**Hand-over note: walking robot for a university robotics lab**

The lab's walking group writes gait software and has nothing to run it on. They need an air-driven walking robot with six legs and three driven joints to a leg. They will buy one, with no repeat planned. They chose air because the legs must give when a foot strikes something.

What it has to do:
- Carry 5 kg of instruments in two boxes, each 80 x 150 mm in plan.
- Walk at 0.15 m/s on three feet at a time. The floor is smooth painted concrete, so the feet get hardly any side grip.
- Step over 80 mm blocks, with 280 mm free under the body.
- Stand and walk in a test lane 2 m wide between walls.
- Weigh 28 kg at most without instruments, because two people lift it.
- Walk about 200 hours a year, indoors and dry.

What it connects to:
- Shop air by a trailing hose, with a working pressure of 6 bar on the robot.
- 24 V DC by tether, 110 W at most.
- Their PC/104 computer rides on board: three modules of 90.17 x 95.89 mm, 15.24 mm apart, with a radio card and CAN. It must be able to read every joint's angle and every foot's load.

Safety: they want an emergency stop to ISO 13850 on the robot and another on a hand pendant. After a stop, or if air or power fails, the robot must stay standing for at least a minute, so that somebody can prop it. Releasing the button must not start anything.

On our side it is the usual special-machine set-up. We have machining, sheet metal, welding, printing, bonding and a wiring bench in house. Casting, moulding, plating, circuit boards and catalogue components come from regular suppliers.

**Design reasoning**

**What one leg has to hold**

The worst case is walking on three feet, when one middle leg carries its whole side. My parts estimate comes to 32 kg, above the 28 kg allowed, so I size for 37 kg with the instruments. That puts 37 x 9.81 / 2 = 181 N on one foot. With no side grip the force is vertical, and the lever decides the torque. If the robot walks with its shins upright, the foot stands 410 mm outside the lift axis, which gives 74 Nm. The leg's own weight takes off about 7, and friction and the opposed drive add about 7 again. So the lift joint needs about 74 Nm. With the shins splayed it would be over 90, so splaying is for standing.

**Pulling a joint with air**

Cylinders are the obvious choice. On a 36 mm lever 74 Nm is 2,060 N, which at 6 bar takes a 66 mm bore. Even a 60 mm lever needs 51 mm. Six joints of that size make the legs bulky, and sliding seals stick before a leg gives. A 20 mm fluidic muscle pulls 1,700 N at its nominal length and nothing when it is a quarter shorter. It has no sliding seal, and is soft by nature. It only pulls, so every joint gets opposed muscles on steel ropes: two for the swing, four for the lift, two for the knee. That makes 48.

The pulley radius follows from the muscle. The lift turns 55°, which on a 36 mm arm uses 35 mm of stroke, 22% of the bearing muscles' 155 mm. A 45 mm arm would use 28%, and even from a 4% stretch that ends where hardly any pull is left. In the stance these muscles stand at 149 mm, so two give 2 x 1,437 N x 0.036 m = 103 Nm against the 74 needed. The swing has one muscle each way on 33 mm: 38 Nm in the middle and 23 at the end of a 14° stride, where I estimate a need of 20. The knee gives 44 Nm in the stance against an estimated 20.

The ropes are 3 mm, breaking at 7 kN, four times a muscle's peak. Lift ropes end in studs on a milled yoke. Swing and knee ropes end behind a hollow tension screw. Either sets 3 mm each way.

**Joints that bear the pull of both sides**

Opposed muscles load the joint with their sum, up to 4 x 1,700 = 6.8 kN at the lift. Two 12 x 28 mm ball bearings stand about 2.4 kN each, so I use dry PTFE-lined bushes on a 12 mm ground steel shaft, at 6,800 / (2 x 12 x 9) = 31 MPa. The swing also takes the leg's tilting moment, about 80 Nm. Its 16 mm shaft runs in two 17 mm long bushes, which don't fit inside the 32 mm height of the rails. The hub therefore reaches down into a cup in the bottom plate, which sets the bushes 29 mm apart: 2.8 kN on each. The upper one also takes the ropes' pull, up to 2.3 kN, which makes 19 MPa.

The cheeks of each fork double as pulleys or stops. Screw heads or a pin run in their slots, so each joint has hard ends. A magnet on every shaft faces an angle sensor, and each foot has a load cell.

The thigh is a 25 x 22 mm carbon tube butted against 7075 hubs and bonded on. All six muscles at full pull press it with 10.2 kN, which is 92 MPa.

The horns hold the knee muscles 65 mm off the thigh's axis. At 60 mm, with lift and knee both at their lower stops, a yoke would pass a swollen muscle by an estimated 0.6 mm, and a hose that rubs can burst. The extra 5 mm give about 3 mm at the yoke, so some 3.5 mm are left. At a muscle's peak a horn's neck bends at 1,700 N x 24 mm / 200 mm³ = 204 MPa, under half of what 7075 yields at. Its two M5 screws take 3 kN each, and in A2-70 they yield at 6.4.

**Six hips on a slope**

If all six legs stood square to the body, 212 mm apart, two neighbours swinging 14° towards each other would bring their knees 182 mm closer. That leaves 30 mm between the centre lines of thighs 131 mm wide. I turn the front and rear hips 30° outwards, which sets the knees about 470 mm apart in mid stride.

The swing muscles reach 267 mm from the hip to their pins. On a flat deck the middle pair, with hips 270 mm from the centre line, would meet there. Leaning the hips 30° shortens that run to 231 mm in plan, and the tent shape leaves room for a basket below.

Side rails are 6061, because they are welded. Hip plates and spars are 7075, because they are only screwed and dowelled. Folded beams, basket and ridge plate are 5052, which bends. The ridge plate clamps each spar through 7 mm holes with M5 screws, so it takes up 1 mm of weld distortion each way.

**Air that stays in**

Each muscle, or parallel pair, has its own valve, closed at rest, with a non-return in its supply: 36 in all. When power or air fails, the muscles keep what they hold. A stop cuts all coils through a safety relay with two channels, and the main valve vents the manifold. The relay needs a separate reset on the pendant. The pendant is bought: a yellow two-hole box with a latching stop button, whose two NC contacts open positively, and a push button for the reset. Six of the tether's eight cores serve it, a pair for each stop channel and a pair for the reset. Tubes and looms sag from the body to each thigh, with slack for the swing, and are tied along the tube.

**Building one of it**

One robot pays for no tooling, so pieces are milled, turned, sawn, laser-cut or punched and folded. All six legs are equal, not mirrored, so each leg piece has one program for six or more. Muscles, valves, sensors and made-up ropes are bought.

The end frames with their guard bars are welded first. Then come the basket and its equipment, side rails, hips and spars, ridge plate with its valves, thighs, shins, and last the legs' valves, tubes and looms. To change a muscle, press the stop, prop the body, pull off the tether and the air hose, vent the muscle and those opposed to it by turns with their valves' override buttons, so that neither side throws the leg to its stop, and free its clevis pin and its rope end or yoke screw.

**Against the brief**

- 5 kg payload: missed by estimate, and to be tested once the air path is changed as under "6 bar". At a full 6 bar every joint has enough over the walking range, but the swing is tight, 23 Nm against 20, and needs 5.2 bar at the end of a stride. At 5.0 bar it has about 19 Nm.
- Boxes: met in plan, each bay is 104 x 240 mm; air tubes and looms cross above the bays, so tall boxes won't fit, and the lab must tell me their height.
- 0.15 m/s: to be tested. The end legs' 264 mm stride in 1.2 s gives 0.22 m/s if the valves fill fast enough and the gait software keeps the end feet on straight lines.
- 80 mm blocks: met; 14° of lift and 6° of knee raise the foot 99 mm.
- 280 mm under the body: met, 319 mm.
- 2 m lane: met, 1.77 m over the middle feet.
- 28 kg: missed, at an estimated 32 kg. I see no cheap way to take 4 kg off, so I ask the lab: may two people lift 16 kg each, or can a third lend a hand?
- 200 hours a year: bush, rope and muscle wear to be tested, over 200 x 3,600 / 2.4 = 300,000 step cycles a year.
- 6 bar: regulated on board, but missed while the muscles fill. I estimate 5.0 bar in the manifold with nine valves filling; to be tested. The whole path from the inlet to the manifold, fittings, tube and ports too, needs a wider bore than its 9 mm; the size has to be worked out and room found, as the row from the rear panel to the computer is nearly full, and it will add some weight.
- 110 W: met if the lab's computer keeps to 15 W. Coils 72, computer 15, leg boards 7, relay 2, main valve 3: 99 W.
- PC/104 stack, joint angles and foot loads: met, but the lab's stack must also run on 24 V and have an output that switches the main valve and an input that reads the safety relay.
- Legs that give: inherent in the muscles; stiffness to be tested.
- One minute standing and ISO 13850: to be tested. If only the air fails, the coils stay live, so the software must then stop all venting. The robot's own button still needs a yellow background. The pendant comes with the robot, which has the socket and wiring for it; the pendant itself isn't in the model yet.
- Releasing the button: met, it starts nothing, as the relay stays off until the reset is pressed.

Some weak spots are left. The lift falls to 32 Nm at its lower stop, so the robot can't walk on three feet with its body raised to the top of its travel. To walk on three feet, the gait software must keep the lift at 45° or more, where it gives at least 91 Nm. The manifold's foot threads end 3.5 mm under its air bore, and the tap drill's run-out comes off that, so the drawing must limit the drill's depth and ask for a bottoming tap. Spars with their anchors, and shin sockets with their pulleys, are reamed as sets and can't be swapped singly.

The model that follows still has the 9 mm air path, and lacks the button's yellow background and the pendant. I won't release it before that is changed and the lab has answered about the weight, its boxes and its computer.

design.py (build123d, millimetres) builds the pieces and their assembly, and ends with product, the parts list, where each made piece names the folder of its shop programs. Its other words: bodies: what moves as one, the first standing still; joins: how the copies of a body hold; joints: a tree, each at 0 in the pose drawn; stops: copies that meet at the end of a range; couples: gears, screws, belts and cables; springs: their two ends; cables: drawn only; order: each copy with the way it comes from, and how far; show: about six seconds of the product at work; yearly: how many are made in a year; spec: the ratings, loads, sizes and flows of such a product; drives: what moves each axis; tools: tool points with their payload; balances: it walks, flies, swims or balances; tolerances: datums, sizes and fits that matter, by piece. Part 1 of 4:

FILE: design.py
"""A six-legged walker whose 18 joints are pulled by 48 air muscles."""
import math
from collections import defaultdict

from build123d import *


# ---------------------------------------------------------------- axes and links
HIP_Z = 423  # height of the six swing joints
MID_X, END_X, END_Y = 270, 230, 212  # places of the middle and the end hips
SLOPE, YAW = 30, 30  # hips lean down the body's slope; the end hips are turned fore and aft
HIP, THIGH, SHIN = 100, 440, 522  # axis to axis, and knee to the ball's centre
SWING_RANGE, LIFT_RANGE, KNEE_RANGE = (-25, 25), (15, 70), (-128, -78)  # from stop to stop
WALKING_KNEE = -112  # it walks with its shins upright
LEGS = {  # side, row, swing and knee angle; the lift angle sets the foot on the floor
    "RF": (1, -1, -9, -98), "RM": (1, 0, 1.5, -102), "RR": (1, 1, 6, -108),
    "LF": (-1, -1, 5, -98), "LM": (-1, 0, -2.5, -98.5), "LR": (-1, 1, -4, -103)}

# ---------------------------------------------------------------- threads
PITCH = {2: 0.4, 3: 0.5, 4: 0.7, 5: 0.8, 6: 1, 8: 1.25, 10: 1, 14: 1.5, 16: 1.5, 33: 1.5}
CLEAR = {2: 2.4, 3: 3.4, 4: 4.5, 5: 5.5, 6: 6.6}
SINK = {3: 6.8, 4: 9.1}  # countersinks for ISO 10642
DOWEL_D = 5  # ISO 2338 m6 in H7 holes
DOWEL_PILOT = 4.5  # the holes of a matched set, until they are drilled and reamed through its pieces together
DOWELS = {"Dowel": (DOWEL_D, 30), "Short dowel": (DOWEL_D, 12), "Anchor dowel": (DOWEL_D, 24), "Long dowel": (DOWEL_D, 45), "Stop pin": (8, 14)}

# ---------------------------------------------------------------- axles
BORE, SWING_BORE, BUSH_WALL = 12, 16, 1  # dry PTFE-lined bushes in H7 bores; the swing's also bear the leg's tilting moment
BUSH_D, SWING_BUSH_D = BORE + 2 * BUSH_WALL, SWING_BORE + 2 * BUSH_WALL
BUSHES = {"Joint bush": (BORE, 9, 20), "Swing bush": (SWING_BORE, 17, 24)}  # bore, length, flange
FORK_W, CHEEK_T, LIFT_T = 20, 5, 6
CUP_D, CUP_BORE, CUP_DEPTH, CUP_FLOOR = 31, 26, 14, 5  # the swing's hub reaches down into a cup of the bottom plate
HUB_W, SWING_HUB_TOP = 17.8, 14.8  # with two bush flanges they leave 0.2 and 0.4 of end float
SWING_HUB_W = 2 * SWING_HUB_TOP + CUP_DEPTH
HUB_R, BOSS_D, CHEEK_HOLE = 20, 25, 25.5  # the hip link's bosses pass through its cheeks
CHEEK_OUT, LIFT_OUT = FORK_W / 2 + CHEEK_T, FORK_W / 2 + LIFT_T
SHAFT_PLAY, SHAFT_TAP, TANG_W, TANG_L = 0.03, 12, 9, 1.8  # f7; the tang keys a shaft to its flange
SWING_HOLLOW = (12, 38)  # in the swing's shaft, behind its magnet's holder
STOP_R, STOP_SLOT = 25, 7.4  # lift and knee: the heads of two M4 cap screws run in slots
SWING_STOP_R, SWING_SLOT = 26, 8.2  # swing: the cheeks' kidney slot
STOP_NOSE, STOP_PIN_TOP = 7, -10.5  # the bottom plate's nose holds the pin that runs in it
STOP_PIN_HOLE = 7.98  # reamed under size: only the press fit holds the pin
MAGNET_D, MAGNET_T, MAGNET_SEAT, GLUE_PLAY = 6, 2.5, 0.5, 0.1  # the AS5048A's magnet; each stands proud of the steel
HOLDER_SEAT, HOLDER_D, HOLDER_HEAD = 14, 13.5, 1.5  # the head of the swing magnet's holder is clear of its seat's wall
HOLDER_SPIGOT, HOLDER_LEAD = (SWING_HOLLOW[0] - GLUE_PLAY, 6), 0.3  # centres the magnet on the hollow shaft
HOLDER_RELIEF = (11.3, 0.9)  # lets its shoulder seat over the hollow's sharp edge
DISC_D, DISC_T, DISC_PCD = 42, 3, 32
TANG_SLOT, TANG_SINK = (22, 9.05), 1.5
DISC_HOLES = [(DISC_PCD / 2 * math.cos(math.radians(a)), DISC_PCD / 2 * math.sin(math.radians(a))) for a in range(30, 390, 60)]

# ---------------------------------------------------------------- pulleys and ropes
ROPE = 3
LIFT_R, KNEE_R, SWING_R = 40, 40, 37  # rims
LIFT_ARM, KNEE_ARM, SWING_ARM = 36, 36, 33  # radius of the rope's centre line, and of its nipple's centre
GROOVE_CUTTER, GROOVE = 25, 3.2  # the groove's floor is flat
HIP_TAB, LIFT_TAB, KNEE_TAB = (60, 20), (60, 24), (72, 28)  # length from the axis, width
TAB_FILLET = 6
HIP_TAB_ROWS = (40.5, 54.5)
HIP_TAB_HOLES = [(x, y) for x in HIP_TAB_ROWS for y in (-5.5, 5.5)]
LIFT_TAB_HOLES = [(x, y) for x in HIP_TAB_ROWS for y in (-6.5, 6.5)]
KNEE_TAB_HOLES = [(x, y) for x in (44, 66) for y in (-7.5, 7.5)]
LIFT_DOWELS, KNEE_DOWELS = [(25, 0), (52, 0)], [(43, 0), (67, 0)]  # they carry the link's moment and line up the fork's bores
LIFT_NIPPLES, KNEE_NIPPLE, SWING_NIPPLE, LIFT_GROOVE = (35, 80), 134, 40, 40  # degrees from the tab
NIPPLE_D, NIPPLE_HOLE, ENTRY_W = 8, 8.1, 4  # a nipple goes in sideways, its rope through the entry slot, and turns in its greased seat
NIPPLE_POCKET = 6.2  # in the hip link, under its upper cheek
KEEPER_T, KEEPER_W, KEEPER_PLAY, KEEPER_LEGS, KEEPER_SCREW = 1, 10, 0.2, (24.5, 30.5), 28  # legs and screw by their radius
WINDOW_D, WINDOW_R, LIFT_WINDOWS, KNEE_WINDOWS = 10, 25, (-57, 57), (-128, 0, 128, 180)
SECTOR = 110  # the swing pulley's half angle
HIP_BLOCK_END, SPINE_W, SPINE_R, WING_UNDER = 81, 26, 16, 2  # the hip link's nose, and what stands under its sector
LINK_WINDOW_D, LINK_WINDOW_R, LINK_WINDOWS = 9, 23, (64, 92)  # in the sector, under its cheek
CHEEK_POCKET_R, CHEEK_POCKET_W, CHEEK_POCKET, CHEEK_POCKETS = 25, 18, 3.5, [(62, 82), (-82, -62)]  # in the swing cheeks' inner faces
DRUM_BORE, DRUM_LUG, DRUM_ENDS = 22, (122, 146), (228, 202)  # the knee drum's inner radius; its lug and far end in degrees from the tab
DRUM_DOWEL_R, DRUM_DOWEL_AT, DRUM_WINDOW = 28, 156, 8
FLEX_EYE, FLEX_SLOT = (52, 7), (18, 9)  # the flexor's nipple in the shin socket and its rope slot

# ---------------------------------------------------------------- muscles (Festo MAS-20)
NUT_L, NUT_D, NUT_AF, NUT_HEX, NUT_TIP = 42, 41, 37, 21, 31
HOSE_BORE, HOSE_D, HOSE_SEAT, CONE_D = 20, 24, 13, 33  # inside the nuts
HOSE_FLARE, FLARE_END, CONE_WALL = 4, 39, 1.2  # the nut wedges the flared hose on the cone
CONE_GROOVE = (22, 29, 8)  # in the cone's face: inner and outer diameter, depth
HOSES = {"Taut hose": (171, 27), "Filled hose": (149, 33), "Knee hose": (149, 33), "Swing hose": (114, 28)}  # free length, diameter as it stands
NOMINAL = {"Taut hose": 187, "Filled hose": 155, "Knee hose": 160, "Swing hose": 124}  # free length as bought; at its stop a hose is stretched 2 to 4%
PORT_THREAD, PORT_L = 16, 12  # M16 x 1.5 of the muscle's cone
ADAPTER_D, ADAPTER_L, ADAPTER_AF, ADAPTER_BORE, PORT_AT = 20, 13, 18, 9.8, 6.5
CLEVIS_D, CLEVIS_L, CLEVIS_PIN, CLEVIS_GAP, CLEVIS_ROOT = 16, 33, 26, 6.5, 14
PIN_D, PIN_L, PIN_HOLE, LUG_R, LUG_T, LUG_HOLE = 5, 19, 5.1, 7, 6, 5.2
PIN_GROOVE, PIN_GROOVE_AT, E_CLIP = (4, 0.75), 16.3, (9, 0.7)  # DIN 6799
PLUG_AF, PLUG_HEAD, PLUG_NOSE, PLUG_TAP = 18, 3, (10, 15), 12  # nose and thread
LOCK_NUT = 3
SLEEVE_D, SWAGE_L = 5.6, 30  # a rope end as swaged
TENSION_D, TENSION_L, TENSION_HEAD, TENSION_NUT, TENSION_SET = 8, 20, (10, 4), (13, 4), 3  # hollow screw and its nut: across flats, high; travel either way
ROPE_PLUG_L, ROPE_PLUG_TAP, ROPE_PLUG_BORE = 48, 17, (6.8, 47)
TENSION_SEAT = TENSION_NUT[1] + TENSION_SET
ROPE_MOUTH = TENSION_SEAT + TENSION_HEAD[1]
LIFT_X, LIFT_Y, LIFT_Z = 370, 45, 25  # anchored ends of the four lift muscles
STUD_L, STUD_HEX, JAM_NUT = 42, (7, 5), 2.5  # terminals of the lift ropes: thread, the hexagon that a spanner holds, and the nut behind the yoke
HORN_PIN = (38, 65)  # so high that a yoke passes clear of a swollen knee muscle
LIFT_TILT, EXTENSOR_TILT, FLEXOR_TILT, SWING_TILT = 1.6, 4.1, 2.3, 0.9  # each muscle points along its rope
SWING_X, SWING_Y, SWING_Z = -241, 37, 7  # anchored ends of the swing muscles
YOKE_T, YOKE_END, YOKE_HALF = 12, 8, 52
YOKE_BACK, YOKE_FRONT = (16, 22, 38), (10, 19, 27)  # each bulge: its depth, its half width at the crest and at the root
YOKE_WINDOW = 15
YOKE_SADDLE = (20, 5.5)  # radius and depth of the hollow that passes a knee muscle's nut and swollen hose
ROPE_Y = FORK_W / 2 + LIFT_T / 2

# ---------------------------------------------------------------- thigh and shin
TUBE_D = 25
TUBE_BORE, SPIGOT_D, SPIGOT_L, SPIGOT_BORE = 22, 21.85, 35, (17, 33)  # bonded joint
CROSS_PIN, CROSS_PIN_AT = (3, 24), 22  # sets the knee axis parallel to the lift axis while the glue cures
WAIST, HUB_BORE = (24, 20, 32), (10, 73)  # the thigh hub is lightened: its waist's place, height and radius; a bore from the spigot's end
LUG_WINDOW_D, LUG_WINDOWS = 9, (16, 33)  # down through the hub's lug
BLOCK = (42, 78, 28, 30)  # the thigh hub's block: from, to, width, height
SHOULDER_X, SHOULDER_H = 72, 2  # shoulder that takes the muscles' pull
HORN_HOLES = [(56.5, y) for y in (-8.5, 8.5)]
SIDE_HOLES = [(49, z) for z in (-8, 8)]
BOARD_HOLES, BOARD_BOSS, BOARD_TAP = [(65, z) for z in (-10, 10)], (6, 2.5), 7
FOOT_X, FOOT_T, ANCHOR_FOOT = 43, 6, 50  # horns and anchors start here; an anchor stands on less
SIDE_FOOT, SIDE_W, SIDE_T, SIDE_UNDER = (43, 56), 32, 7, 21
ENCODER_END, COVER_R, VALVE_PLATE_END, VALVE_AT = -30, 25, 12, 22
ENCODER_BOARD, ENCODER_HOLES, PLUG_WINDOW = (-27, 7, 30), [(-15, -10), (-15, 10)], (-19, 10, 11)
COVER_HOLES, COVER_SINK = [*ENCODER_HOLES, (0, -10), (0, 10)], (6, 1)  # four button heads stand in shallow counterbores on the cover
ARM_T, ARM_BEND, ARM_FOLD, ARM_ANGLE, ARM_UNDER, ARM_NECK = 3, 3, 45, 45, 41, (-8, 8)  # the swing encoder's arm
THIGH_BOARD = (59, 101, 28)
THIGH_PLUGS = {"loom": (96.5, 0), "encoder": (63, 0), "valve": (71, 0), "sensors": [(75, -10), (75, 10)]}
KNEE_BOARD, KNEE_BOARD_HOLES, KNEE_BOARD_BOSS = (62, 93, 42), [(67, y) for y in (-8, 8)], (6, 1.5)  # on each cross anchor, between its two muscles
KNEE_PLUGS = {"loom": (88, -14), "encoder": (66.5, -16.3), "valve": (81, -15), "sensors": [(74, -16.3), (74, 16.3)]}  # beside the knee's rope
PCB_T = 1.6
SOCKET_X, SOCKET_WINDOW, SOCKET_WINDOW_D = 38, (56, -5), 11  # the window lies between the pulleys' tabs
BALL_D, BALL_TOP, SOLE_D, SOLE_T, SOLE_STUD = 38, 16, 38, 2.5, 12
CELL_D, CELL_T, CELL_GAP, CELL_HUB, CELL_STUD = 36, 4, 0.5, 14, (10, 8)  # the load cell's ring is free of the plug by the gap
CELL_RECESS, SOLE_PILOT = (26, 1.5), (25.9, 1)  # the sole touches only the cell's ring
FOOT_FLANGE, FOOT_SPIGOT, FOOT_HOLLOW = 5, 20, 15
SOLE_THREAD, SOLE_RELIEF = 8, (6.2, 2)
FOOT_PCD = 32
FOOT_HOLES = [(FOOT_PCD / 2 * math.cos(math.radians(a)), FOOT_PCD / 2 * math.sin(math.radians(a))) for a in (60, 180, 300)]
RING_D, RING_L, RING_BORE, RING_MOUTH = 37, 11, 25.2, 1.5
FLANGE_AT = BALL_TOP + SOLE_T + CELL_T
THIGH_TUBE, SHIN_TUBE = THIGH - 2 * BLOCK[1], SHIN - KNEE_TAB[0] - FLANGE_AT - FOOT_FLANGE

# ---------------------------------------------------------------- valves and fittings
VALVE_W, VALVE_L, VALVE_T, COIL_L, COIL_W, COIL_PLUG = 26, 34, 18, 35, 24, 4
VALVE_HOLES, VALVE_PORT = (-10, 10), 7
OVERRIDE_D, OVERRIDE_H, OVERRIDE_AT = 3.5, 0.5, (-8, 5)  # each coil's manual override button
TUBE, MAIN_TUBE = 6, 12
MAIN_THREAD, MAIN_STUD, MAIN_BORE, MAIN_AF = 14, 8, 9, 17  # M14 x 1.5 ports from the inlet to the manifold
FITTING_L, RING_T, SENSOR_L = 14, 2.5, 8
Y_L, Y_PITCH = 26, 11
TIES, TIE_W, TIE_T, TIE_LOBE = (135, 215), 3.6, 1.2, (11.2, 7.5)  # along the thigh; a lobe holds one side's lines
CLIP_AT, CLIP_D, CLIP_W, CLIP_T, CLIP_SCREW, CLIP_END = (-71, -11), 10, 10, 1.2, 13, 18  # P-clips on the spar
SPAR_TIES, SPAR_LEADS = (-205, -150), 1.8  # ties round each spar, and the room for two leads under it
HIP_Y, UPPER_Y, LOWER_Y = -48, (460, 64), (486, -30)  # where the Y-pieces hang

# ---------------------------------------------------------------- frame
RAIL_W, RAIL_H, RAIL_BORE = 25, 32, 18
RAIL_START = SWING_R + ROPE / 2  # a rail's end stands so near the rim that a slack rope can't leave its groove
WING, TAIL, PLATE_R = 64, (64, 14), 23
TOP_T, BOTTOM_T = 5, 8
WING_HOLES = [(x, y) for x in (-6, 6) for y in (46.5, 58.5)]
TAIL_HOLES = [(-44, 0), (-56, 0)]
WING_DOWEL, TAIL_DOWEL = 52.5, (-35, 0)  # through both hip plates
SPAR_T, SPAR_X, SPAR_WINDOWS = 10, (-278, -30), (-182, -114)  # windows
ANCHOR_X, ANCHOR_SLOT, ANCHOR_DOWELS = (-278, -232), 6.1, [(-260, 0), (-238, 0)]  # the dowels take the swing's torque into the spar
RIDGE_HOLES, RIDGE_HOLE_D, RIDGE_WASHER = [(-271, 0), (-222, 0)], 7, (15, 5.3, 1.2)  # M5 screws with 1 mm of play each way, under ISO 7093 washers
RIDGE_T, RIDGE_BEND, RIDGE_FOLD = 5, 6.5, -283
RIDGE_ROOT, RIDGE_NECK, RIDGE_NOTCH = 48, 8, 20  # a tab's width at its fold; the radii between the tabs, and at the plate's ends
RIDGE_TAB = [(-268, RIDGE_ROOT / 2), (-240, 14), (-214, 8)]  # it tapers between the muscles
RIDGE_VALVE, RISER, RISER_SIZE = -255, 10, (16, 30)
RIDGE_WAYS, RIDGE_WAY_D = (-72, 0, 72), 20  # tube holes
GROMMET_D, GROMMET_BORE, GROMMET_LIP, GROMMET_L, GROMMET_BARB = 23, 17, 1.6, 11, 0.5
BEAM_Y, BEAM_Z, BEAM_T, BEAM_BEND = 290, 429, 3, 3  # the outer fold
BEAM_FACE, BEAM_TOP = 23, 26
BEAM_BREAK = 0.3  # of its cut edges and its holes' mouths
BEAM_HALF = (189, 197, 186)  # at the lower edge, the fold and the upper edge
BEAM_HOLES, BEAM_HOLE_D, BEAM_PITCH, BEAM_HOLE_AT = 18, 13, 18.3, 14
BAR_X, BAR_D, BAR_WALL, BAR_BEND, BAR_Z, BAR_TOP = (-155, -62, 62, 155), 14, 1, 35, 326, 412
BAR_SOCKET, SOCKET_Z = 20, (386, 416)
BAR_Y = BEAM_Y - BEAM_T - BAR_SOCKET / 2
BASKET_W, BASKET_Y, BASKET_T, BASKET_BEND, LIP_H, PANEL_H = 324, 244, 1.2, 1.5, 34, 50
FLOOR_Z = BAR_Z + BAR_D / 2 + BASKET_T
BASKET_SCREWS = [(x, y) for x in BAR_X for y in (-222, 227)]
MESH_D, MESH_PITCH = 4, (7, 6)
MESH_FIELDS = [(-143.5, -232, 11, 40), (70, -232, 11, 40), (-49, -232, 15, 4), (-49, -178, 15, 12)]  # first hole, columns, rows
LIP_FIELD = (-152.25, 11, 44, 4)
SIDE_LIP = (20, -236, 4)  # along the two payload bays: height, from, to
BAY = (110, -110)  # the middle of a bay

# ---------------------------------------------------------------- in the belly
CAGE_W, CAGE_H, CAGE_T, CAGE_Y, CAGE_WINDOW = 118, 122, 6, -198, (94, 24, 108)
PC_MIDDLE, PC_BOARD, PC_GAP = 72, (90.17, 95.89), 15.24  # PC/104
PC_HOLES = [(x - PC_BOARD[0] / 2, z + PC_MIDDLE - PC_BOARD[1] / 2) for x, z in ((5.08, 5.08), (85.09, 5.08), (8.89, 90.81), (82.55, 90.81))]  # PC/104
PC_BOARDS, PC_END = 3, 2  # modules, and spacers between the stack and each frame
CAGE_BACK = CAGE_Y + CAGE_T + (PC_BOARDS - 1 + 2 * PC_END) * PC_GAP + PC_BOARDS * PCB_T
CAGE_FEET, CAGE_TAP = (-50, 50), 10
CARD, AERIAL = (54, 5, 24), (54, 9, 36)  # PC Card, as far as it stands out of its slot
CARD_PANEL, AERIAL_NECK, AERIAL_LAMPS = (46, 20, 0.3), (10, 2), (10, 14)  # the panel in the card's frame; the neck's height and step; the two lamps' windows
TOP_SOCKET = (30, 4, 8)  # on each module's upper edge
LEG_BOARD, LEG_BOARD_HOLES, STANDOFF = (92, 68), [(x, y) for x in (-42, 42) for y in (-30, 30)], 8
LOOM_PLUGS, SWING_PLUGS, BUS_PLUGS = [(34, y) for y in (-21, -7, 7, 21)], [(-8.5, 28), (12, 28), (12, -28)], [(-38, -12), (-38, 12)]
LEG_BOARD_X, LEG_BOARD_Y = 101, (48, 118, 188)
MANIFOLD_W, MANIFOLD_H, MANIFOLD_L, MANIFOLD_Y, MANIFOLD_AXIS, MANIFOLD_BORE = 20, 25, 168, 12, 15, 11
MANIFOLD_PORTS, MANIFOLD_FEET = [-66 + 12 * n for n in range(12)], (-60, 60)
MANIFOLD_TAP, MANIFOLD_FOOT_TAP = 11, 6
MAIN_VALVE, MAIN_COIL, MAIN_VALVE_FEET, REGULATOR = (26, 50, 28), (22, 30), (-10, 10), (24, 56)  # the regulator: across flats, long
MAIN_VALVE_Y = BASKET_Y - BASKET_T - REGULATOR[1] - MAIN_VALVE[1] / 2
INLET_AT, PANEL_HOLES = (0, BASKET_T + MANIFOLD_AXIS), {"Power socket": (38, 28), "Fuse holder": (108, 28)}
PANEL_THREAD, STOP_THREAD_L, STOP_DEPTH = 16, 9.5, 34
RELAY, RELAY_AT, RELAY_FEET, RELAY_PITCH = (80, 17.5, 85), (-108.5, 232), (-30, 30), (9, 9)  # the safety relay stands at the rear panel
RELAY_TERMINALS = [(13, 14, 23, 24, 33, 34, 41, 42), ("A1", "A2", "S11", "S12", "S21", "S22", "S33", "S34")]  # front and rear row
STOP_Z, STOP_IN, STOP_BRACKET = 470, 40, (36, 62, 56)  # the stop button stands above the rear beam; its bracket's width, leg and shelf

UP = (Align.CENTER, Align.CENTER, Align.MIN)
DOWN = (Align.CENTER, Align.CENTER, Align.MAX)


def sin(a):
    return math.sin(math.radians(a))


def cos(a):
    return math.cos(math.radians(a))


def tan(a):
    return math.tan(math.radians(a))


def polar(r, a):
    return r * cos(a), r * sin(a)


def at(origin=(0, 0, 0), z=(0, 0, 1), x=None):
    """A place by its origin and axes."""
    return Plane(origin=origin, x_dir=x or ((0, 1, 0) if abs(z[0]) > 0.9 else (1, 0, 0)), z_dir=z).location


def hip_frame(side, row):
    """On a swing axis: x down the body's slope, z along the axis."""
    return Pos(side * (END_X if row else MID_X), row * END_Y, HIP_Z) * Rot(0, 0, row * YAW if side > 0 else 180 - row * YAW) * Rot(0, SLOPE, 0)


def half_section(points):
    """The outline (radius, z) of a round piece."""
    with BuildSketch(Plane.XZ) as section:
        Polygon(*points, align=None)
    return section.sketch


def drill(plane, points, d, depth):
    """Holes that go down from a plane."""
    with Locations(*[plane.location * Pos(*p) for p in points]):
        Cylinder(d / 2, depth, align=DOWN, mode=Mode.SUBTRACT)


def countersink(plane, points, size, depth):
    with Locations(*[plane.location * Pos(*p) for p in points]):
        CounterSinkHole(CLEAR[size] / 2, SINK[size] / 2, depth + 1, counter_sink_angle=90)


def lead_in(part, radius, size=0.4):
    """Chamfers the mouths of the bores of one radius."""
    rims = [e for e in part.edges().filter_by(GeomType.CIRCLE) if e.is_closed and abs(e.radius - radius) < 1e-3]
    along = lambda e: e.arc_center.dot(rims[0].normal())
    chamfer([min(rims, key=along), max(rims, key=along)], size)


def side_plane(y):
    """Looks along y at the face that lies there; x stays x."""
    return Plane(origin=(0, y, 0), x_dir=(1, 0, 0), z_dir=(0, math.copysign(1, y), 0))


# ================================================================ joints
def disc_with_tab(radius, tab):
    with BuildSketch() as outline:
        Circle(radius)
        Rectangle(*tab, align=(Align.MIN, Align.CENTER))
        fillet([v for v in outline.vertices() if 0 < v.X < radius], TAB_FILLET)
    return outline.sketch


def groove_path(arm, start, end):
    """What the slot cutter sweeps round a pulley."""
    with BuildSketch() as swept:
        SlotArc(Edge.make_circle(arm - ROPE / 2 + GROOVE_CUTTER / 2, start_angle=start, end_angle=end), GROOVE_CUTTER)
    return swept.sketch


def mirrored_places(radius, angles):
    return [polar(radius, s * a) for a in angles for s in (1, -1)]


def entry_slots(arm, angles):
    """From each nipple's seat out through the rim."""
    with BuildSketch() as slots:
        with Locations(*[Rot(0, 0, a) * Pos(arm + 5, 0) for a in angles]):
            SlotCenterToCenter(10, ENTRY_W)
    return slots.sketch


def stop_slots(radius, width, *arcs):
    with BuildSketch() as slots:
        for start, end in arcs:
            SlotArc(Edge.make_circle(radius, start_angle=start, end_angle=end), width)
    return slots.sketch


# A pulley serves both sides of its fork, so it has its stop slot and its nipple seats twice.
LIFT_STOPS = [(180 - LIFT_RANGE[1], 180 - LIFT_RANGE[0]), (180 + LIFT_RANGE[0], 180 + LIFT_RANGE[1])]
KNEE_STOPS = [(180 + KNEE_RANGE[0], 180 + KNEE_RANGE[1]), (180 - KNEE_RANGE[1], 180 - KNEE_RANGE[0])]
LIFT_SEATS, SWING_SEATS = [s * a for a in LIFT_NIPPLES for s in (1, -1)], [SWING_NIPPLE, -SWING_NIPPLE]
DRUM_DOWELS = mirrored_places(DRUM_DOWEL_R, [DRUM_DOWEL_AT])
PULLEYS = {"Lift pulley": (LIFT_R, LIFT_T, LIFT_TAB, LIFT_TAB_HOLES, LIFT_DOWELS, LIFT_WINDOWS, LIFT_STOPS),
           "Knee pulley": (KNEE_R, CHEEK_T, KNEE_TAB, KNEE_TAB_HOLES, KNEE_DOWELS + DRUM_DOWELS, KNEE_WINDOWS, KNEE_STOPS)}


def pulley_cheek(radius, thickness, tab, tab_holes, dowels, windows, stops):
    top = Plane.XY.offset(thickness)
    with BuildPart() as cheek:
        extrude(disc_with_tab(radius, tab), amount=thickness)
        drill(top, [(0, 0)], BORE, thickness)
        lead_in(cheek, BORE / 2, 0.3)
        drill(top, DISC_HOLES, 3, thickness)
        drill(top, dowels, DOWEL_D, thickness)
        drill(top, [polar(WINDOW_R, a) for a in windows], WINDOW_D, thickness)
        extrude(stop_slots(STOP_R, STOP_SLOT, *stops), amount=thickness, dir=(0, 0, 1), mode=Mode.SUBTRACT)
        countersink(top, tab_holes, 3, thickness)
    return cheek.part


def make_lift_pulley():
    top, groove = Plane.XY.offset(LIFT_T), groove_path(LIFT_ARM, LIFT_GROOVE, 360 - LIFT_GROOVE)
    with BuildPart() as pulley:
        add(pulley_cheek(*PULLEYS["Lift pulley"]))
        drill(top, mirrored_places(LIFT_ARM, LIFT_NIPPLES), NIPPLE_HOLE, LIFT_T)
        drill(top, mirrored_places(KEEPER_SCREW, LIFT_NIPPLES), 3, LIFT_T)
        extrude(entry_slots(LIFT_ARM, LIFT_SEATS), amount=LIFT_T, mode=Mode.SUBTRACT)
        extrude(Pos(0, 0, LIFT_T / 2) * groove, amount=GROOVE / 2, both=True, mode=Mode.SUBTRACT)
    return pulley.part


def make_knee_pulley():
    return pulley_cheek(*PULLEYS["Knee pulley"])


def make_rope_keeper():
    """Straddles a lift pulley's rim: it shuts the nipple in, and bridges the groove.."""
    (outer, inner), half = KEEPER_LEGS, KEEPER_T / 2
    over, under, bridge = LIFT_T + half, -KEEPER_PLAY - half, LIFT_R + KEEPER_T + half
    with BuildPart() as keeper:
        with BuildSketch(Plane.XZ):
            with BuildLine():
                FilletPolyline((outer, over), (bridge, over), (bridge, under), (inner, under), radius=KEEPER_T + half)
            trace(line_width=KEEPER_T)
        extrude(amount=KEEPER_W / 2, both=True)
        drill(Plane.XY.offset(LIFT_T + KEEPER_T), [(KEEPER_SCREW, 0)], CLEAR[3], KEEPER_T)
    return keeper.part


def drum_outline():
    floor, (start, lug), (outer, inner) = KNEE_ARM - ROPE / 2, DRUM_LUG, DRUM_ENDS
    with BuildSketch() as outline:
        with BuildLine():
            for radius, a, b in ((KNEE_R, start, lug), (floor, lug, outer), (DRUM_BORE, start, inner)):
                CenterArc((0, 0), radius, a, b - a)
            Line(polar(DRUM_BORE, start), polar(KNEE_R, start))
            Line(polar(KNEE_R, lug), polar(floor, lug))
            Line(polar(floor, outer), polar(DRUM_BORE, inner))
        make_face()
        fillet(outline.vertices().sort_by_distance((*polar(floor, lug), 0))[0], 3.2)
        fillet(outline.vertices().sort_by_distance((*polar(floor, outer), 0))[0], 2)
    return outline.sketch


DRUM_GROOVE = (KNEE_NIPPLE + 4, DRUM_LUG[1] + 8)


def make_knee_drum():
    """The extensor's rope lies on it."""
    top, outline, groove = Plane.XY.offset(FORK_W / 2), drum_outline(), groove_path(KNEE_ARM, *DRUM_GROOVE)
    with BuildPart() as drum:
        extrude(outline, amount=FORK_W / 2, both=True)
        drill(top, DRUM_DOWELS, DOWEL_D, FORK_W)
        drill(top, [(-DRUM_DOWEL_R, 0)], DRUM_WINDOW, FORK_W)
        drill(top, [polar(KNEE_ARM, KNEE_NIPPLE)], NIPPLE_HOLE, FORK_W)
        extrude(top * entry_slots(KNEE_ARM, [KNEE_NIPPLE]), amount=-FORK_W, mode=Mode.SUBTRACT)
        extrude(groove, amount=GROOVE / 2, both=True, mode=Mode.SUBTRACT)
    return drum.part


def sector_outline(length):
    """The swing pulley: a sector round the hub, with a tab."""
    with BuildSketch() as outline:
        Circle(SWING_R)
        Polygon((0, 0), polar(80, SECTOR), (-80, 80), (-80, -80), polar(80, -SECTOR), align=None, mode=Mode.SUBTRACT)
        Circle(HUB_R)
        Rectangle(length, HIP_TAB[1], align=(Align.MIN, Align.CENTER))
        corners = [v for v in outline.vertices() if abs(v.Y) > 1 and v.X < SWING_R]
        fillet([v for v in corners if v.X > 0 or math.hypot(v.X, v.Y) < HUB_R + 1], TAB_FILLET)
    return outline.sketch


def make_swing_cheek():
    """The upper one shuts the swing ropes' nipples in; the stop pin runs in the lower one's slot."""
    with BuildPart() as cheek:
        extrude(sector_outline(HIP_TAB[0]), amount=CHEEK_T)
        extrude(stop_slots(SWING_STOP_R, SWING_SLOT, SWING_RANGE), amount=CHEEK_T, dir=(0, 0, 1), mode=Mode.SUBTRACT)
        extrude(stop_slots(CHEEK_POCKET_R, CHEEK_POCKET_W, *CHEEK_POCKETS), amount=CHEEK_POCKET, dir=(0, 0, 1), mode=Mode.SUBTRACT)
        drill(Plane.XY.offset(CHEEK_T), [(0, 0)], CHEEK_HOLE, CHEEK_T)
        countersink(Plane.XY.offset(CHEEK_T), HIP_TAB_HOLES, 3, CHEEK_T)
    return cheek.part


LINK_SIDE_HOLES, LINK_DOWELS = [[(HIP - x, y) for x, y in holes] for holes in (LIFT_TAB_HOLES, LIFT_DOWELS)]
SWING_GROOVE = (SWING_NIPPLE + 4, SECTOR + 10)
LINK_WINDOW_PLACES = mirrored_places(LINK_WINDOW_R, LINK_WINDOWS)


def spine_outline():
    """What stands under the hip link's sector: the hub and the way from it to the tab."""
    with BuildSketch() as outline:
        Circle(SPINE_R)
        Rectangle(HIP_BLOCK_END, SPINE_W, align=(Align.MIN, Align.CENTER))
        fillet([v for v in outline.vertices() if 0 < v.X < SPINE_R], 9)
    return outline.sketch


def make_hip_link():
    top, outline = Plane.XY.offset(FORK_W / 2), sector_outline(HIP_BLOCK_END)
    wings = outline - spine_outline()
    with BuildPart() as link:
        extrude(outline, amount=FORK_W / 2, both=True)
        extrude(Pos(0, 0, WING_UNDER) * wings, amount=FORK_W, dir=(0, 0, -1), mode=Mode.SUBTRACT)
        with Locations((0, 0, SWING_HUB_TOP)):
            Cylinder(BOSS_D / 2, SWING_HUB_W, align=DOWN)
        drill(Plane.XY.offset(SWING_HUB_TOP), [(0, 0)], SWING_BUSH_D, SWING_HUB_W)
        lead_in(link, SWING_BUSH_D / 2, BUSH_WALL)
        drill(top, LINK_WINDOW_PLACES, LINK_WINDOW_D, FORK_W / 2 - WING_UNDER)
        drill(top, HIP_TAB_HOLES, 3, FORK_W)
        drill(side_plane(FORK_W / 2), LINK_SIDE_HOLES, 3, FORK_W)
        drill(side_plane(FORK_W / 2), LINK_DOWELS, DOWEL_D, FORK_W)
        drill(top, mirrored_places(SWING_ARM, [SWING_NIPPLE]), NIPPLE_HOLE, NIPPLE_POCKET)
        extrude(top * entry_slots(SWING_ARM, SWING_SEATS), amount=-NIPPLE_POCKET, mode=Mode.SUBTRACT)
        for start, end in (SWING_GROOVE, (-SWING_GROOVE[1], -SWING_GROOVE[0])):
            extrude(Pos(0, 0, SWING_Z) * groove_path(SWING_ARM, start, end), amount=GROOVE / 2, both=True, mode=Mode.SUBTRACT)
    return link.part


SHAFTS = {"Joint shaft": (BORE, 2 * CHEEK_OUT + TANG_SINK, MAGNET_D), "Lift shaft": (BORE, CHEEK_OUT + LIFT_OUT + TANG_SINK, MAGNET_D),  # bore, length, what its seat takes
          "Swing shaft": (SWING_BORE, CUP_FLOOR + CUP_DEPTH + RAIL_H + TOP_T + TANG_SINK, HOLDER_SEAT)}


def shaft(bore, length, seated):
    """The magnet's seat is at z = 0, the tang at the top."""
    with BuildPart() as part:
        Cylinder((bore - SHAFT_PLAY) / 2, length, align=UP)
        chamfer(part.edges().sort_by(Axis.Z)[0], 0.5)
        with Locations(*[(0, side * (TANG_W / 2 + 2), length) for side in (1, -1)]):
            Box(bore, 4, TANG_L, align=DOWN, mode=Mode.SUBTRACT)
        drill(Plane.XY.offset(length), [(0, 0)], 5, SHAFT_TAP)
        drill(Plane.XY.offset(MAGNET_SEAT), [(0, 0)], seated + GLUE_PLAY, MAGNET_SEAT)
    return part.part


def make_joint_shaft():
    return shaft(*SHAFTS["Joint shaft"])


def make_lift_shaft():
    return shaft(*SHAFTS["Lift shaft"])


def make_swing_shaft():
    with BuildPart() as part:
        add(shaft(*SHAFTS["Swing shaft"]))
        drill(Plane.XY.rotated((180, 0, 0)), [(0, 0)], *SWING_HOLLOW)
    return part.part


def make_magnet_holder():
    """Plugs the swing's hollow shaft. Its shoulder and the floor of the magnet's pocket are at z = 0."""
    (spigot, length), (neck, relief) = HOLDER_SPIGOT, HOLDER_RELIEF
    with BuildPart() as holder:
        Cylinder(HOLDER_D / 2, HOLDER_HEAD, align=DOWN)
        Cylinder(neck / 2, relief, align=UP)
        with Locations((0, 0, relief)):
            Cylinder(spigot / 2, length - relief, align=UP)
        drill(Plane.XY, [(0, 0)], MAGNET_D + GLUE_PLAY, HOLDER_HEAD)
        mouth = holder.edges().group_by(Axis.Z)[0].sort_by(SortBy.RADIUS)[0]
        chamfer([mouth, holder.edges().sort_by(Axis.Z)[-1]], HOLDER_LEAD)
    return holder.part


def make_shaft_flange():
    with BuildPart() as disc:
        Cylinder(DISC_D / 2, DISC_T, align=UP)
        chamfer(disc.edges().sort_by(Axis.Z)[-1], 0.4)
        with BuildSketch():
            SlotOverall(*TANG_SLOT)
        extrude(amount=TANG_SINK, mode=Mode.SUBTRACT)
        drill(Plane.XY.offset(DISC_T), [(0, 0)], CLEAR[5], DISC_T)
        drill(Plane.XY.offset(DISC_T), DISC_HOLES, CLEAR[3], DISC_T)
    return disc.part


def ring(outer, inner, length):
    with BuildPart() as part:
        with BuildSketch():
            Circle(outer / 2)
            Circle(inner / 2, mode=Mode.SUBTRACT)
        extrude(amount=length)
    return part.part


# ================================================================ thigh
def spigot(x):
    """Stands out along x from a block's end, to be bonded into a carbon tube."""
    end = x + SPIGOT_L
    with BuildPart() as part:
        with BuildSketch(Plane.YZ.offset(x)):
            Circle(SPIGOT_D / 2)
        extrude(amount=SPIGOT_L)
        chamfer(part.edges().sort_by(Axis.X)[-1], 0.8)
        drill(Plane.YZ.offset(end), [(0, 0)], *SPIGOT_BORE)
    return part.part


def make_thigh_hub():
    start, end, width, height = BLOCK
    with BuildPart() as hub:
        with BuildSketch(Plane.XZ):
            Circle(height / 2)
            Rectangle(start, height, align=(Align.MIN, Align.CENTER))
            with Locations(*[(WAIST[0], side * (WAIST[1] / 2 + WAIST[2])) for side in (1, -1)]):
                Circle(WAIST[2], mode=Mode.SUBTRACT)
        extrude(amount=HUB_W / 2, both=True)
        with Locations(((start + end) / 2, 0, 0)):
            Box(end - start, width, height)
        with Locations(((SHOULDER_X + end) / 2, 0, 0)):
            Box(end - SHOULDER_X, width, height + 2 * SHOULDER_H)
        with BuildSketch(Plane.XZ):
            with Locations(*BOARD_HOLES):
                Circle(BOARD_BOSS[0] / 2)
        extrude(amount=width / 2 + BOARD_BOSS[1], both=True)
        add(spigot(end))
        drill(side_plane(HUB_W / 2), [(0, 0)], BUSH_D, HUB_W)
        lead_in(hub, BUSH_D / 2, BUSH_WALL)
        drill(side_plane(HUB_W / 2), [(STOP_R, 0)], 4, HUB_W)
        drill(side_plane(width / 2), SIDE_HOLES, 4, width)
        for side in (1, -1):
            drill(side_plane(side * (width / 2 + BOARD_BOSS[1])), BOARD_HOLES, 3, BOARD_TAP)
        drill(Plane.XY.offset(height / 2), HORN_HOLES, 5, height)
        drill(Plane.XY.offset(height / 2), [(x, 0) for x in LUG_WINDOWS], LUG_WINDOW_D, height)
        drill(Plane.YZ.offset(end + SPIGOT_L), [(0, 0)], *HUB_BORE)
        drill(Plane.XY.offset(height / 2), [(end + CROSS_PIN_AT, 0)], CROSS_PIN[0], height)
    return hub.part


SEAT_Z = BLOCK[3] / 2


def make_muscle_horn():
    """Holds a knee muscle high above or below the thigh's hip end."""
    (x, z), deck = HORN_PIN, SEAT_Z + FOOT_T
    with BuildPart() as horn:
        with Locations(((FOOT_X + SHOULDER_X) / 2, 0, SEAT_Z)):
            Box(SHOULDER_X - FOOT_X, BLOCK[2], FOOT_T, align=UP)
        with BuildSketch(Plane.XZ) as blade:
            with BuildLine():
                front, back = [(x + LUG_R * cos(a), z + LUG_R * sin(a)) for a in (20, 200)]
                FilletPolyline(front, (51, 41), (SHOULDER_X, deck), radius=12)
                Polyline((SHOULDER_X, deck), (FOOT_X, deck), back)
                ThreePointArc(back, (x, z + LUG_R), front)
            make_face()
            with Locations(HORN_PIN):
                Circle(LUG_HOLE / 2, mode=Mode.SUBTRACT)
        extrude(amount=LUG_T / 2, both=True)
        drill(Plane.XY.offset(deck), HORN_HOLES, CLEAR[5], FOOT_T)
    return horn.part


LIFT_PIN = THIGH - LIFT_X - CLEVIS_PIN
ANCHOR_TOP = LIFT_Z + LUG_T / 2
KNEE_BOARD_Z = ANCHOR_TOP + KNEE_BOARD_BOSS[1]


def make_cross_anchor():
    """Holds two lift muscles at the thigh's knee end, and their board on two bosses."""
    with BuildPart() as anchor:
        with BuildSketch(Plane.XY.offset(LIFT_Z - LUG_T / 2)):
            with BuildLine():
                inner, outer = [(LIFT_PIN + LUG_R * cos(a), LIFT_Y + LUG_R * sin(a)) for a in (190, 15)]
                half = BLOCK[2] / 2
                FilletPolyline((SHOULDER_X, half), (54.5, 33), outer, radius=12)
                ThreePointArc(outer, (LIFT_PIN, LIFT_Y + LUG_R), inner)
                Polyline(inner, (FOOT_X, half), (FOOT_X, 0), (SHOULDER_X, 0), (SHOULDER_X, half))
            make_face()
            with Locations((LIFT_PIN, LIFT_Y)):
                Circle(LUG_HOLE / 2, mode=Mode.SUBTRACT)
            mirror(about=Plane.XZ)
        extrude(amount=LUG_T)
        with Locations(((ANCHOR_FOOT + SHOULDER_X) / 2, 0, SEAT_Z)):
            Box(SHOULDER_X - ANCHOR_FOOT, BLOCK[2], LIFT_Z - SEAT_Z, align=UP)
        with Locations(*[(*p, ANCHOR_TOP) for p in KNEE_BOARD_HOLES]):
            Cylinder(KNEE_BOARD_BOSS[0] / 2, KNEE_BOARD_BOSS[1], align=UP)
        drill(Plane.XY.offset(ANCHOR_TOP), HORN_HOLES, CLEAR[5], ANCHOR_TOP - SEAT_Z)
        drill(Plane.XY.offset(KNEE_BOARD_Z), KNEE_BOARD_HOLES, 3, BOARD_TAP)
    return anchor.part


def make_yoke():
    """Joins two lift muscles to two ropes; x = 0 faces the muscles, and the saddle on +z a knee muscle."""
    (back, back_crest, back_root), (front, front_crest, front_root), (radius, deep) = YOKE_BACK, YOKE_FRONT, YOKE_SADDLE
    half = [(front, front_crest), (0, front_root), (0, YOKE_HALF), (-YOKE_END, YOKE_HALF), (-YOKE_END, back_root), (-back, back_crest)]
    with BuildPart() as yoke:
        with BuildSketch() as outline:
            Polygon(*half, *[(x, -y) for x, y in half[::-1]], align=None)
            fillet([v for v in outline.vertices() if abs(v.Y) < YOKE_HALF], 6)
        extrude(amount=YOKE_T / 2, both=True)
        drill(Plane.YZ, [(-LIFT_Y, 0), (LIFT_Y, 0)], CLEAR[6], YOKE_END)
        drill(Plane.YZ.offset(front), [(-ROPE_Y, 0), (ROPE_Y, 0)], CLEAR[5], front + back)
        drill(Plane.XY.offset(YOKE_T / 2), [((front - back) / 2, 0)], YOKE_WINDOW, YOKE_T)
        drill(Plane.YZ.offset(front), [(0, YOKE_T / 2 - deep + radius)], 2 * radius, front + back)
    return yoke.part


SIDE_TOP = SIDE_UNDER + SIDE_T
VALVE_SCREWS = [(VALVE_AT, y) for y in VALVE_HOLES]


def side_plate(start, end, foot, seat, under, width, round_end, cover=0):
    """Stands on a foot and reaches over a joint; z is the distance from the link's middle."""
    with BuildPart() as plate:
        with BuildSketch(Plane.XY.offset(under)) as outline:
            with Locations(((start + end) / 2, 0)):
                Rectangle(end - start, width)
            if cover:
                with Locations((start, 0)):
                    Circle(cover)
                fillet([v for v in outline.vertices() if start < v.X < foot and abs(v.Y) > 1], round_end)
            else:
                fillet(outline.vertices().group_by(Axis.X)[0], round_end)
        extrude(amount=SIDE_T)
        with Locations(((foot + end) / 2, 0, seat)):
            Box(end - foot, width, under - seat, align=UP)
    return plate.part


def plug_window(under):
    x, length, width = PLUG_WINDOW
    return Plane.XY.offset(under) * Pos(x, 0) * RectangleRounded(length, width, 2.2)


def make_valve_plate():
    top = Plane.XY.offset(SIDE_TOP)
    with BuildPart() as plate:
        add(side_plate(VALVE_PLATE_END, SIDE_FOOT[1], SIDE_FOOT[0], BLOCK[2] / 2, SIDE_UNDER, SIDE_W, 4))
        countersink(top, SIDE_HOLES, 4, SIDE_TOP)
        drill(top, VALVE_SCREWS, 3, SIDE_T)
    return plate.part

def make_encoder_plate():
    top, window = Plane.XY.offset(SIDE_TOP), plug_window(SIDE_UNDER)
    with BuildPart() as plate:
        add(side_plate(ENCODER_END + COVER_R, SIDE_FOOT[1], SIDE_FOOT[0], BLOCK[2] / 2, SIDE_UNDER, SIDE_W, 6, COVER_R))
        countersink(top, SIDE_HOLES, 4, SIDE_TOP)
        drill(top, VALVE_SCREWS, 3, SIDE_T)
        drill(top, COVER_HOLES, CLEAR[3], SIDE_T)
        drill(top, COVER_HOLES, *COVER_SINK)
        extrude(window, amount=SIDE_T, mode=Mode.SUBTRACT)
    return plate.part


def arm_section():
    """From the hip link's cheek round the bottom plate to the axis; z is the distance below the link's middle."""
    half, r = ARM_T / 2, ARM_BEND + ARM_T / 2
    knee = ARM_FOLD - (ARM_UNDER - CHEEK_OUT) / tan(ARM_ANGLE)
    with BuildSketch(Plane.XZ) as section:
        with BuildLine():
            FilletPolyline((HIP_TAB[0], CHEEK_OUT + half), (ARM_FOLD, CHEEK_OUT + half), (knee, ARM_UNDER + half), (ENCODER_END, ARM_UNDER + half), radius=r)
        trace(line_width=ARM_T)
    return section.sketch


ARM_SIDE = [(ENCODER_END, ENCODER_BOARD[2] / 2), (ARM_NECK[0], ENCODER_BOARD[2] / 2), (ARM_NECK[1], HIP_TAB[1] / 2)]


def make_encoder_arm():
    """Carries the swing encoder under the hip."""
    top, section, window = Plane.XY.offset(ARM_UNDER + ARM_T), arm_section(), plug_window(ARM_UNDER)
    with BuildPart() as arm:
        extrude(section, amount=HIP_TAB[1] / 2, both=True)
        with BuildSketch(Plane.XY.offset(ARM_UNDER)):
            Polygon(*ARM_SIDE[::-1], *[(x, -y) for x, y in ARM_SIDE], align=None)
        extrude(amount=ARM_T)
        countersink(Plane.XY.offset(CHEEK_OUT + ARM_T), HIP_TAB_HOLES[2:], 3, ARM_T)
        drill(top, ENCODER_HOLES, 3, ARM_T)
        extrude(window, amount=ARM_T, mode=Mode.SUBTRACT)
    return arm.part


# ================================================================ muscle ends
ADAPTER_PROFILE = [(0, -CLEVIS_L), (CLEVIS_D / 2 - 1, -CLEVIS_L), (CLEVIS_D / 2, 1 - CLEVIS_L), (CLEVIS_D / 2, -ADAPTER_L), (ADAPTER_D / 2, -ADAPTER_L), (ADAPTER_D / 2, 0)]
RELIEF_D, RELIEF_W, O_RING = 13.7, 3, (13, 2)
SEAL_SEAT, SEAL_MOUTH = 16.9, (17.8, 0.8)  # the port's plain seat squeezes the ring by 20%; its lead-in
PORT_PROFILE = [(RELIEF_D / 2, 0), (RELIEF_D / 2, RELIEF_W), (PORT_THREAD / 2, RELIEF_W), (PORT_THREAD / 2, PORT_L - 1.2), (PORT_THREAD / 2 - 1.2, PORT_L)]


def make_air_adapter():
    """Screws into a muscle's anchored end (M16 x 1.5): a clevis, and M5 ports for the air and the sensor."""
    with BuildPart() as adapter:
        revolve(half_section([*ADAPTER_PROFILE, *PORT_PROFILE, (0, PORT_L)]), Axis.Z)
        drill(Plane.XY.offset(PORT_L), [(0, 0)], ADAPTER_BORE, PORT_L + PORT_AT + 3)
        with Locations(*[(0, side * (ADAPTER_AF / 2 + 2), 0) for side in (1, -1)]):
            Box(ADAPTER_D, 4, ADAPTER_L, align=DOWN, mode=Mode.SUBTRACT)
        with Locations((0, 0, -CLEVIS_ROOT)):
            Box(ADAPTER_D, CLEVIS_GAP, CLEVIS_L, align=DOWN, mode=Mode.SUBTRACT)
        drill(Plane.XZ.offset(ADAPTER_D / 2), [(0, -PORT_AT)], 5, ADAPTER_D)
        drill(Plane.XZ.offset(ADAPTER_D / 2), [(0, -CLEVIS_PIN)], PIN_HOLE, ADAPTER_D)
    return adapter.part


def muscle_plug(length):
    nose = PLUG_NOSE[0] / 2
    with BuildPart() as plug:
        with BuildSketch():
            RegularPolygon(PLUG_AF / 2, 6, major_radius=False)
        extrude(amount=-PLUG_HEAD)
        revolve(half_section([(0, 0), *PORT_PROFILE, (nose, PORT_L), (nose, length), (0, length)]), Axis.Z)
    return plug.part


def make_end_plug():
    """Shuts a lift muscle's free end (M16 x 1.5) and takes the yoke's screw."""
    with BuildPart() as plug:
        add(muscle_plug(PLUG_NOSE[1]))
        drill(Plane.XY.offset(PLUG_TAP - PLUG_HEAD), [(0, 0)], 6, PLUG_TAP)
    return plug.part


def make_rope_plug():
    """Shuts a swing or knee muscle's free end (M16 x 1.5); the rope's sleeve lies in its nose, behind the tension screw."""
    face = Plane.XY.offset(-PLUG_HEAD).rotated((180, 0, 0))
    with BuildPart() as plug:
        add(muscle_plug(ROPE_PLUG_L))
        drill(face, [(0, 0)], TENSION_D, ROPE_PLUG_TAP)
        drill(face, [(0, 0)], *ROPE_PLUG_BORE)
    return plug.part


# ================================================================ shin and foot
LEAD_HOLE = 4  # the foot's lead leaves here


def make_shin_socket():
    end, width = KNEE_TAB
    with BuildPart() as socket:
        with Locations(((SOCKET_X + end) / 2, 0, 0)):
            Box(end - SOCKET_X, FORK_W, width)
        add(spigot(end))
        drill(side_plane(FORK_W / 2), KNEE_TAB_HOLES, 3, FORK_W)
        drill(side_plane(FORK_W / 2), KNEE_DOWELS, DOWEL_D, FORK_W)
        drill(side_plane(FORK_W / 2), [FLEX_EYE], NIPPLE_HOLE, FORK_W)
        drill(side_plane(FORK_W / 2), [SOCKET_WINDOW], SOCKET_WINDOW_D, FORK_W)
        with BuildSketch(Plane.XY.offset(-width / 2)):
            with Locations((FLEX_EYE[0], 0)):
                SlotOverall(FLEX_SLOT[0], ENTRY_W)
                Rectangle(ENTRY_W, FORK_W / 2, align=(Align.CENTER, Align.MIN))
        extrude(amount=FLEX_SLOT[1], mode=Mode.SUBTRACT)
        drill(Plane.YZ.offset(end + SPIGOT_L), [(0, 0)], LEAD_HOLE, end + SPIGOT_L - SOCKET_X)
    return socket.part


FOOT_PLUG_PROFILE = [(SOLE_D / 2, 0), (SOLE_D / 2, FOOT_FLANGE), (SPIGOT_D / 2, FOOT_FLANGE), (SPIGOT_D / 2, FOOT_FLANGE + FOOT_SPIGOT - 0.8), (SPIGOT_D / 2 - 0.8, FOOT_FLANGE + FOOT_SPIGOT)]


def make_foot_plug():
    """The load cell's hollow stud (M10 x 1) screws into it."""
    top = FOOT_FLANGE + FOOT_SPIGOT
    with BuildPart() as plug:
        revolve(half_section([(0, 0), *FOOT_PLUG_PROFILE, (0, top)]), Axis.Z)
        drill(Plane.XY.offset(top), [(0, 0)], SPIGOT_BORE[0], FOOT_HOLLOW)
        drill(Plane.XY.offset(top), [(0, 0)], CELL_STUD[0], top)
    return plug.part


def make_sole():
    """Carries the ball on its stud; its pilot centres it on the load cell's ring."""
    r, neck, pilot, rim = SOLE_THREAD / 2, SOLE_RELIEF[0] / 2, SOLE_PILOT[0] / 2, SOLE_T + SOLE_PILOT[1]
    with BuildPart() as sole:
        revolve(half_section([(0, -SOLE_STUD), (r - 0.9, -SOLE_STUD), (r, 0.9 - SOLE_STUD), (r, -SOLE_RELIEF[1]), (neck, -SOLE_RELIEF[1]), (neck, 0),
                              (SOLE_D / 2, 0), (SOLE_D / 2, SOLE_T), (pilot, SOLE_T), (pilot, rim - 0.3), (pilot - 0.3, rim), (0, rim)]), Axis.Z)
        drill(Plane.XY.offset(SOLE_T), FOOT_HOLES, CLEAR[2], SOLE_T)
    return sole.part


def make_foot_collar():
    with BuildPart() as collar:
        Cylinder(RING_D / 2, RING_L, align=UP)
        chamfer(collar.edges().sort_by(Axis.Z)[-1], 1)
        drill(Plane.XY.offset(RING_L), [(0, 0)], RING_BORE, RING_L)
        chamfer(collar.edges().group_by(Axis.Z)[-1].sort_by(SortBy.RADIUS)[0], RING_MOUTH)
    return collar.part


# ================================================================ frame
def hip_plate_outline(nose=False):
    with BuildSketch() as outline:
        Circle(PLATE_R)
        RectangleRounded(RAIL_W, 2 * WING, 1.5)
        Rectangle(*TAIL, align=(Align.MAX, Align.CENTER))
        if nose:
            with Locations((SWING_STOP_R / 2, 0)):
                SlotCenterToCenter(SWING_STOP_R, 2 * STOP_NOSE)
        fillet([v for v in outline.vertices() if abs(math.hypot(v.X, v.Y) - PLATE_R) < 0.01 and abs(v.Y) > 1], 5)
    return outline.sketch


PLATE_BOLTS = [(x, s * y) for x, y in WING_HOLES for s in (1, -1)]
PLATE_DOWELS = [(0, WING_DOWEL), (0, -WING_DOWEL), TAIL_DOWEL]


def make_hip_top_plate():
    top = Plane.XY.offset(TOP_T)
    with BuildPart() as plate:
        extrude(hip_plate_outline(), amount=TOP_T)
        drill(top, [(0, 0)], SWING_BORE, TOP_T)
        lead_in(plate, SWING_BORE / 2, 0.3)
        drill(top, DISC_HOLES, 3, TOP_T)
        drill(top, PLATE_BOLTS, CLEAR[5], TOP_T)
        drill(top, PLATE_DOWELS, DOWEL_D, TOP_T)
        countersink(top, TAIL_HOLES, 4, TOP_T)
    return plate.part


def make_hip_bottom_plate():
    """Its cup holds the swing shaft's lower end well below the rails."""
    top = Plane.XY.offset(BOTTOM_T)
    with BuildPart() as plate:
        extrude(hip_plate_outline(nose=True), amount=BOTTOM_T)
        with Locations(top):
            Cylinder(CUP_D / 2, CUP_DEPTH + CUP_FLOOR, align=DOWN)
        drill(top, [(0, 0)], CUP_BORE, CUP_DEPTH)
        chamfer(plate.edges().group_by(Axis.Z)[-1].filter_by(lambda e: e.is_closed), 0.5)
        drill(top, [(0, 0)], SWING_BORE, CUP_DEPTH + CUP_FLOOR)
        lead_in(plate, SWING_BORE / 2, 0.3)
        drill(top, PLATE_BOLTS, 5, BOTTOM_T)
        drill(top, TAIL_HOLES, 4, BOTTOM_T)
        drill(top, PLATE_DOWELS, DOWEL_D, BOTTOM_T)
        drill(top, [(SWING_STOP_R, 0)], STOP_PIN_HOLE, BOTTOM_T)
    return plate.part


# The side rails meet in a welded mitre between a middle and an end hip.
SHORT_RAIL = (MID_X - END_X) / sin(YAW)
LONG_RAIL = END_Y - SHORT_RAIL * cos(YAW)
NOSE = (BEAM_Y - BEAM_T - END_Y) / cos(YAW)
RAILS = {"Long rail": (LONG_RAIL, YAW / 2), "Short rail": (SHORT_RAIL, YAW / 2), "End block": (NOSE, 90 - YAW)}


def rail_cut(kind, hand):
    """The upright plane that a rail's far end lies in; the rail runs from its hip along y * hand."""
    length, angle = RAILS[kind]
    angle = YAW if kind == "End block" else -angle
    return Plane(origin=(0, hand * length, 0), z_dir=(sin(angle) * cos(SLOPE), hand * cos(angle), sin(angle) * sin(SLOPE)))


def beam_underside(hand):
    """The inside of an end beam's sloping face, as its end block sees it."""
    fold = at((0, hand * BEAM_Y, BEAM_Z), (0, hand * sin(SLOPE), cos(SLOPE))) * Pos(0, 0, -BEAM_T)
    return Plane(hip_frame(1, hand).inverse() * fold)


NOSE_RELIEF = 1  # clears the beam's bend and sloping face
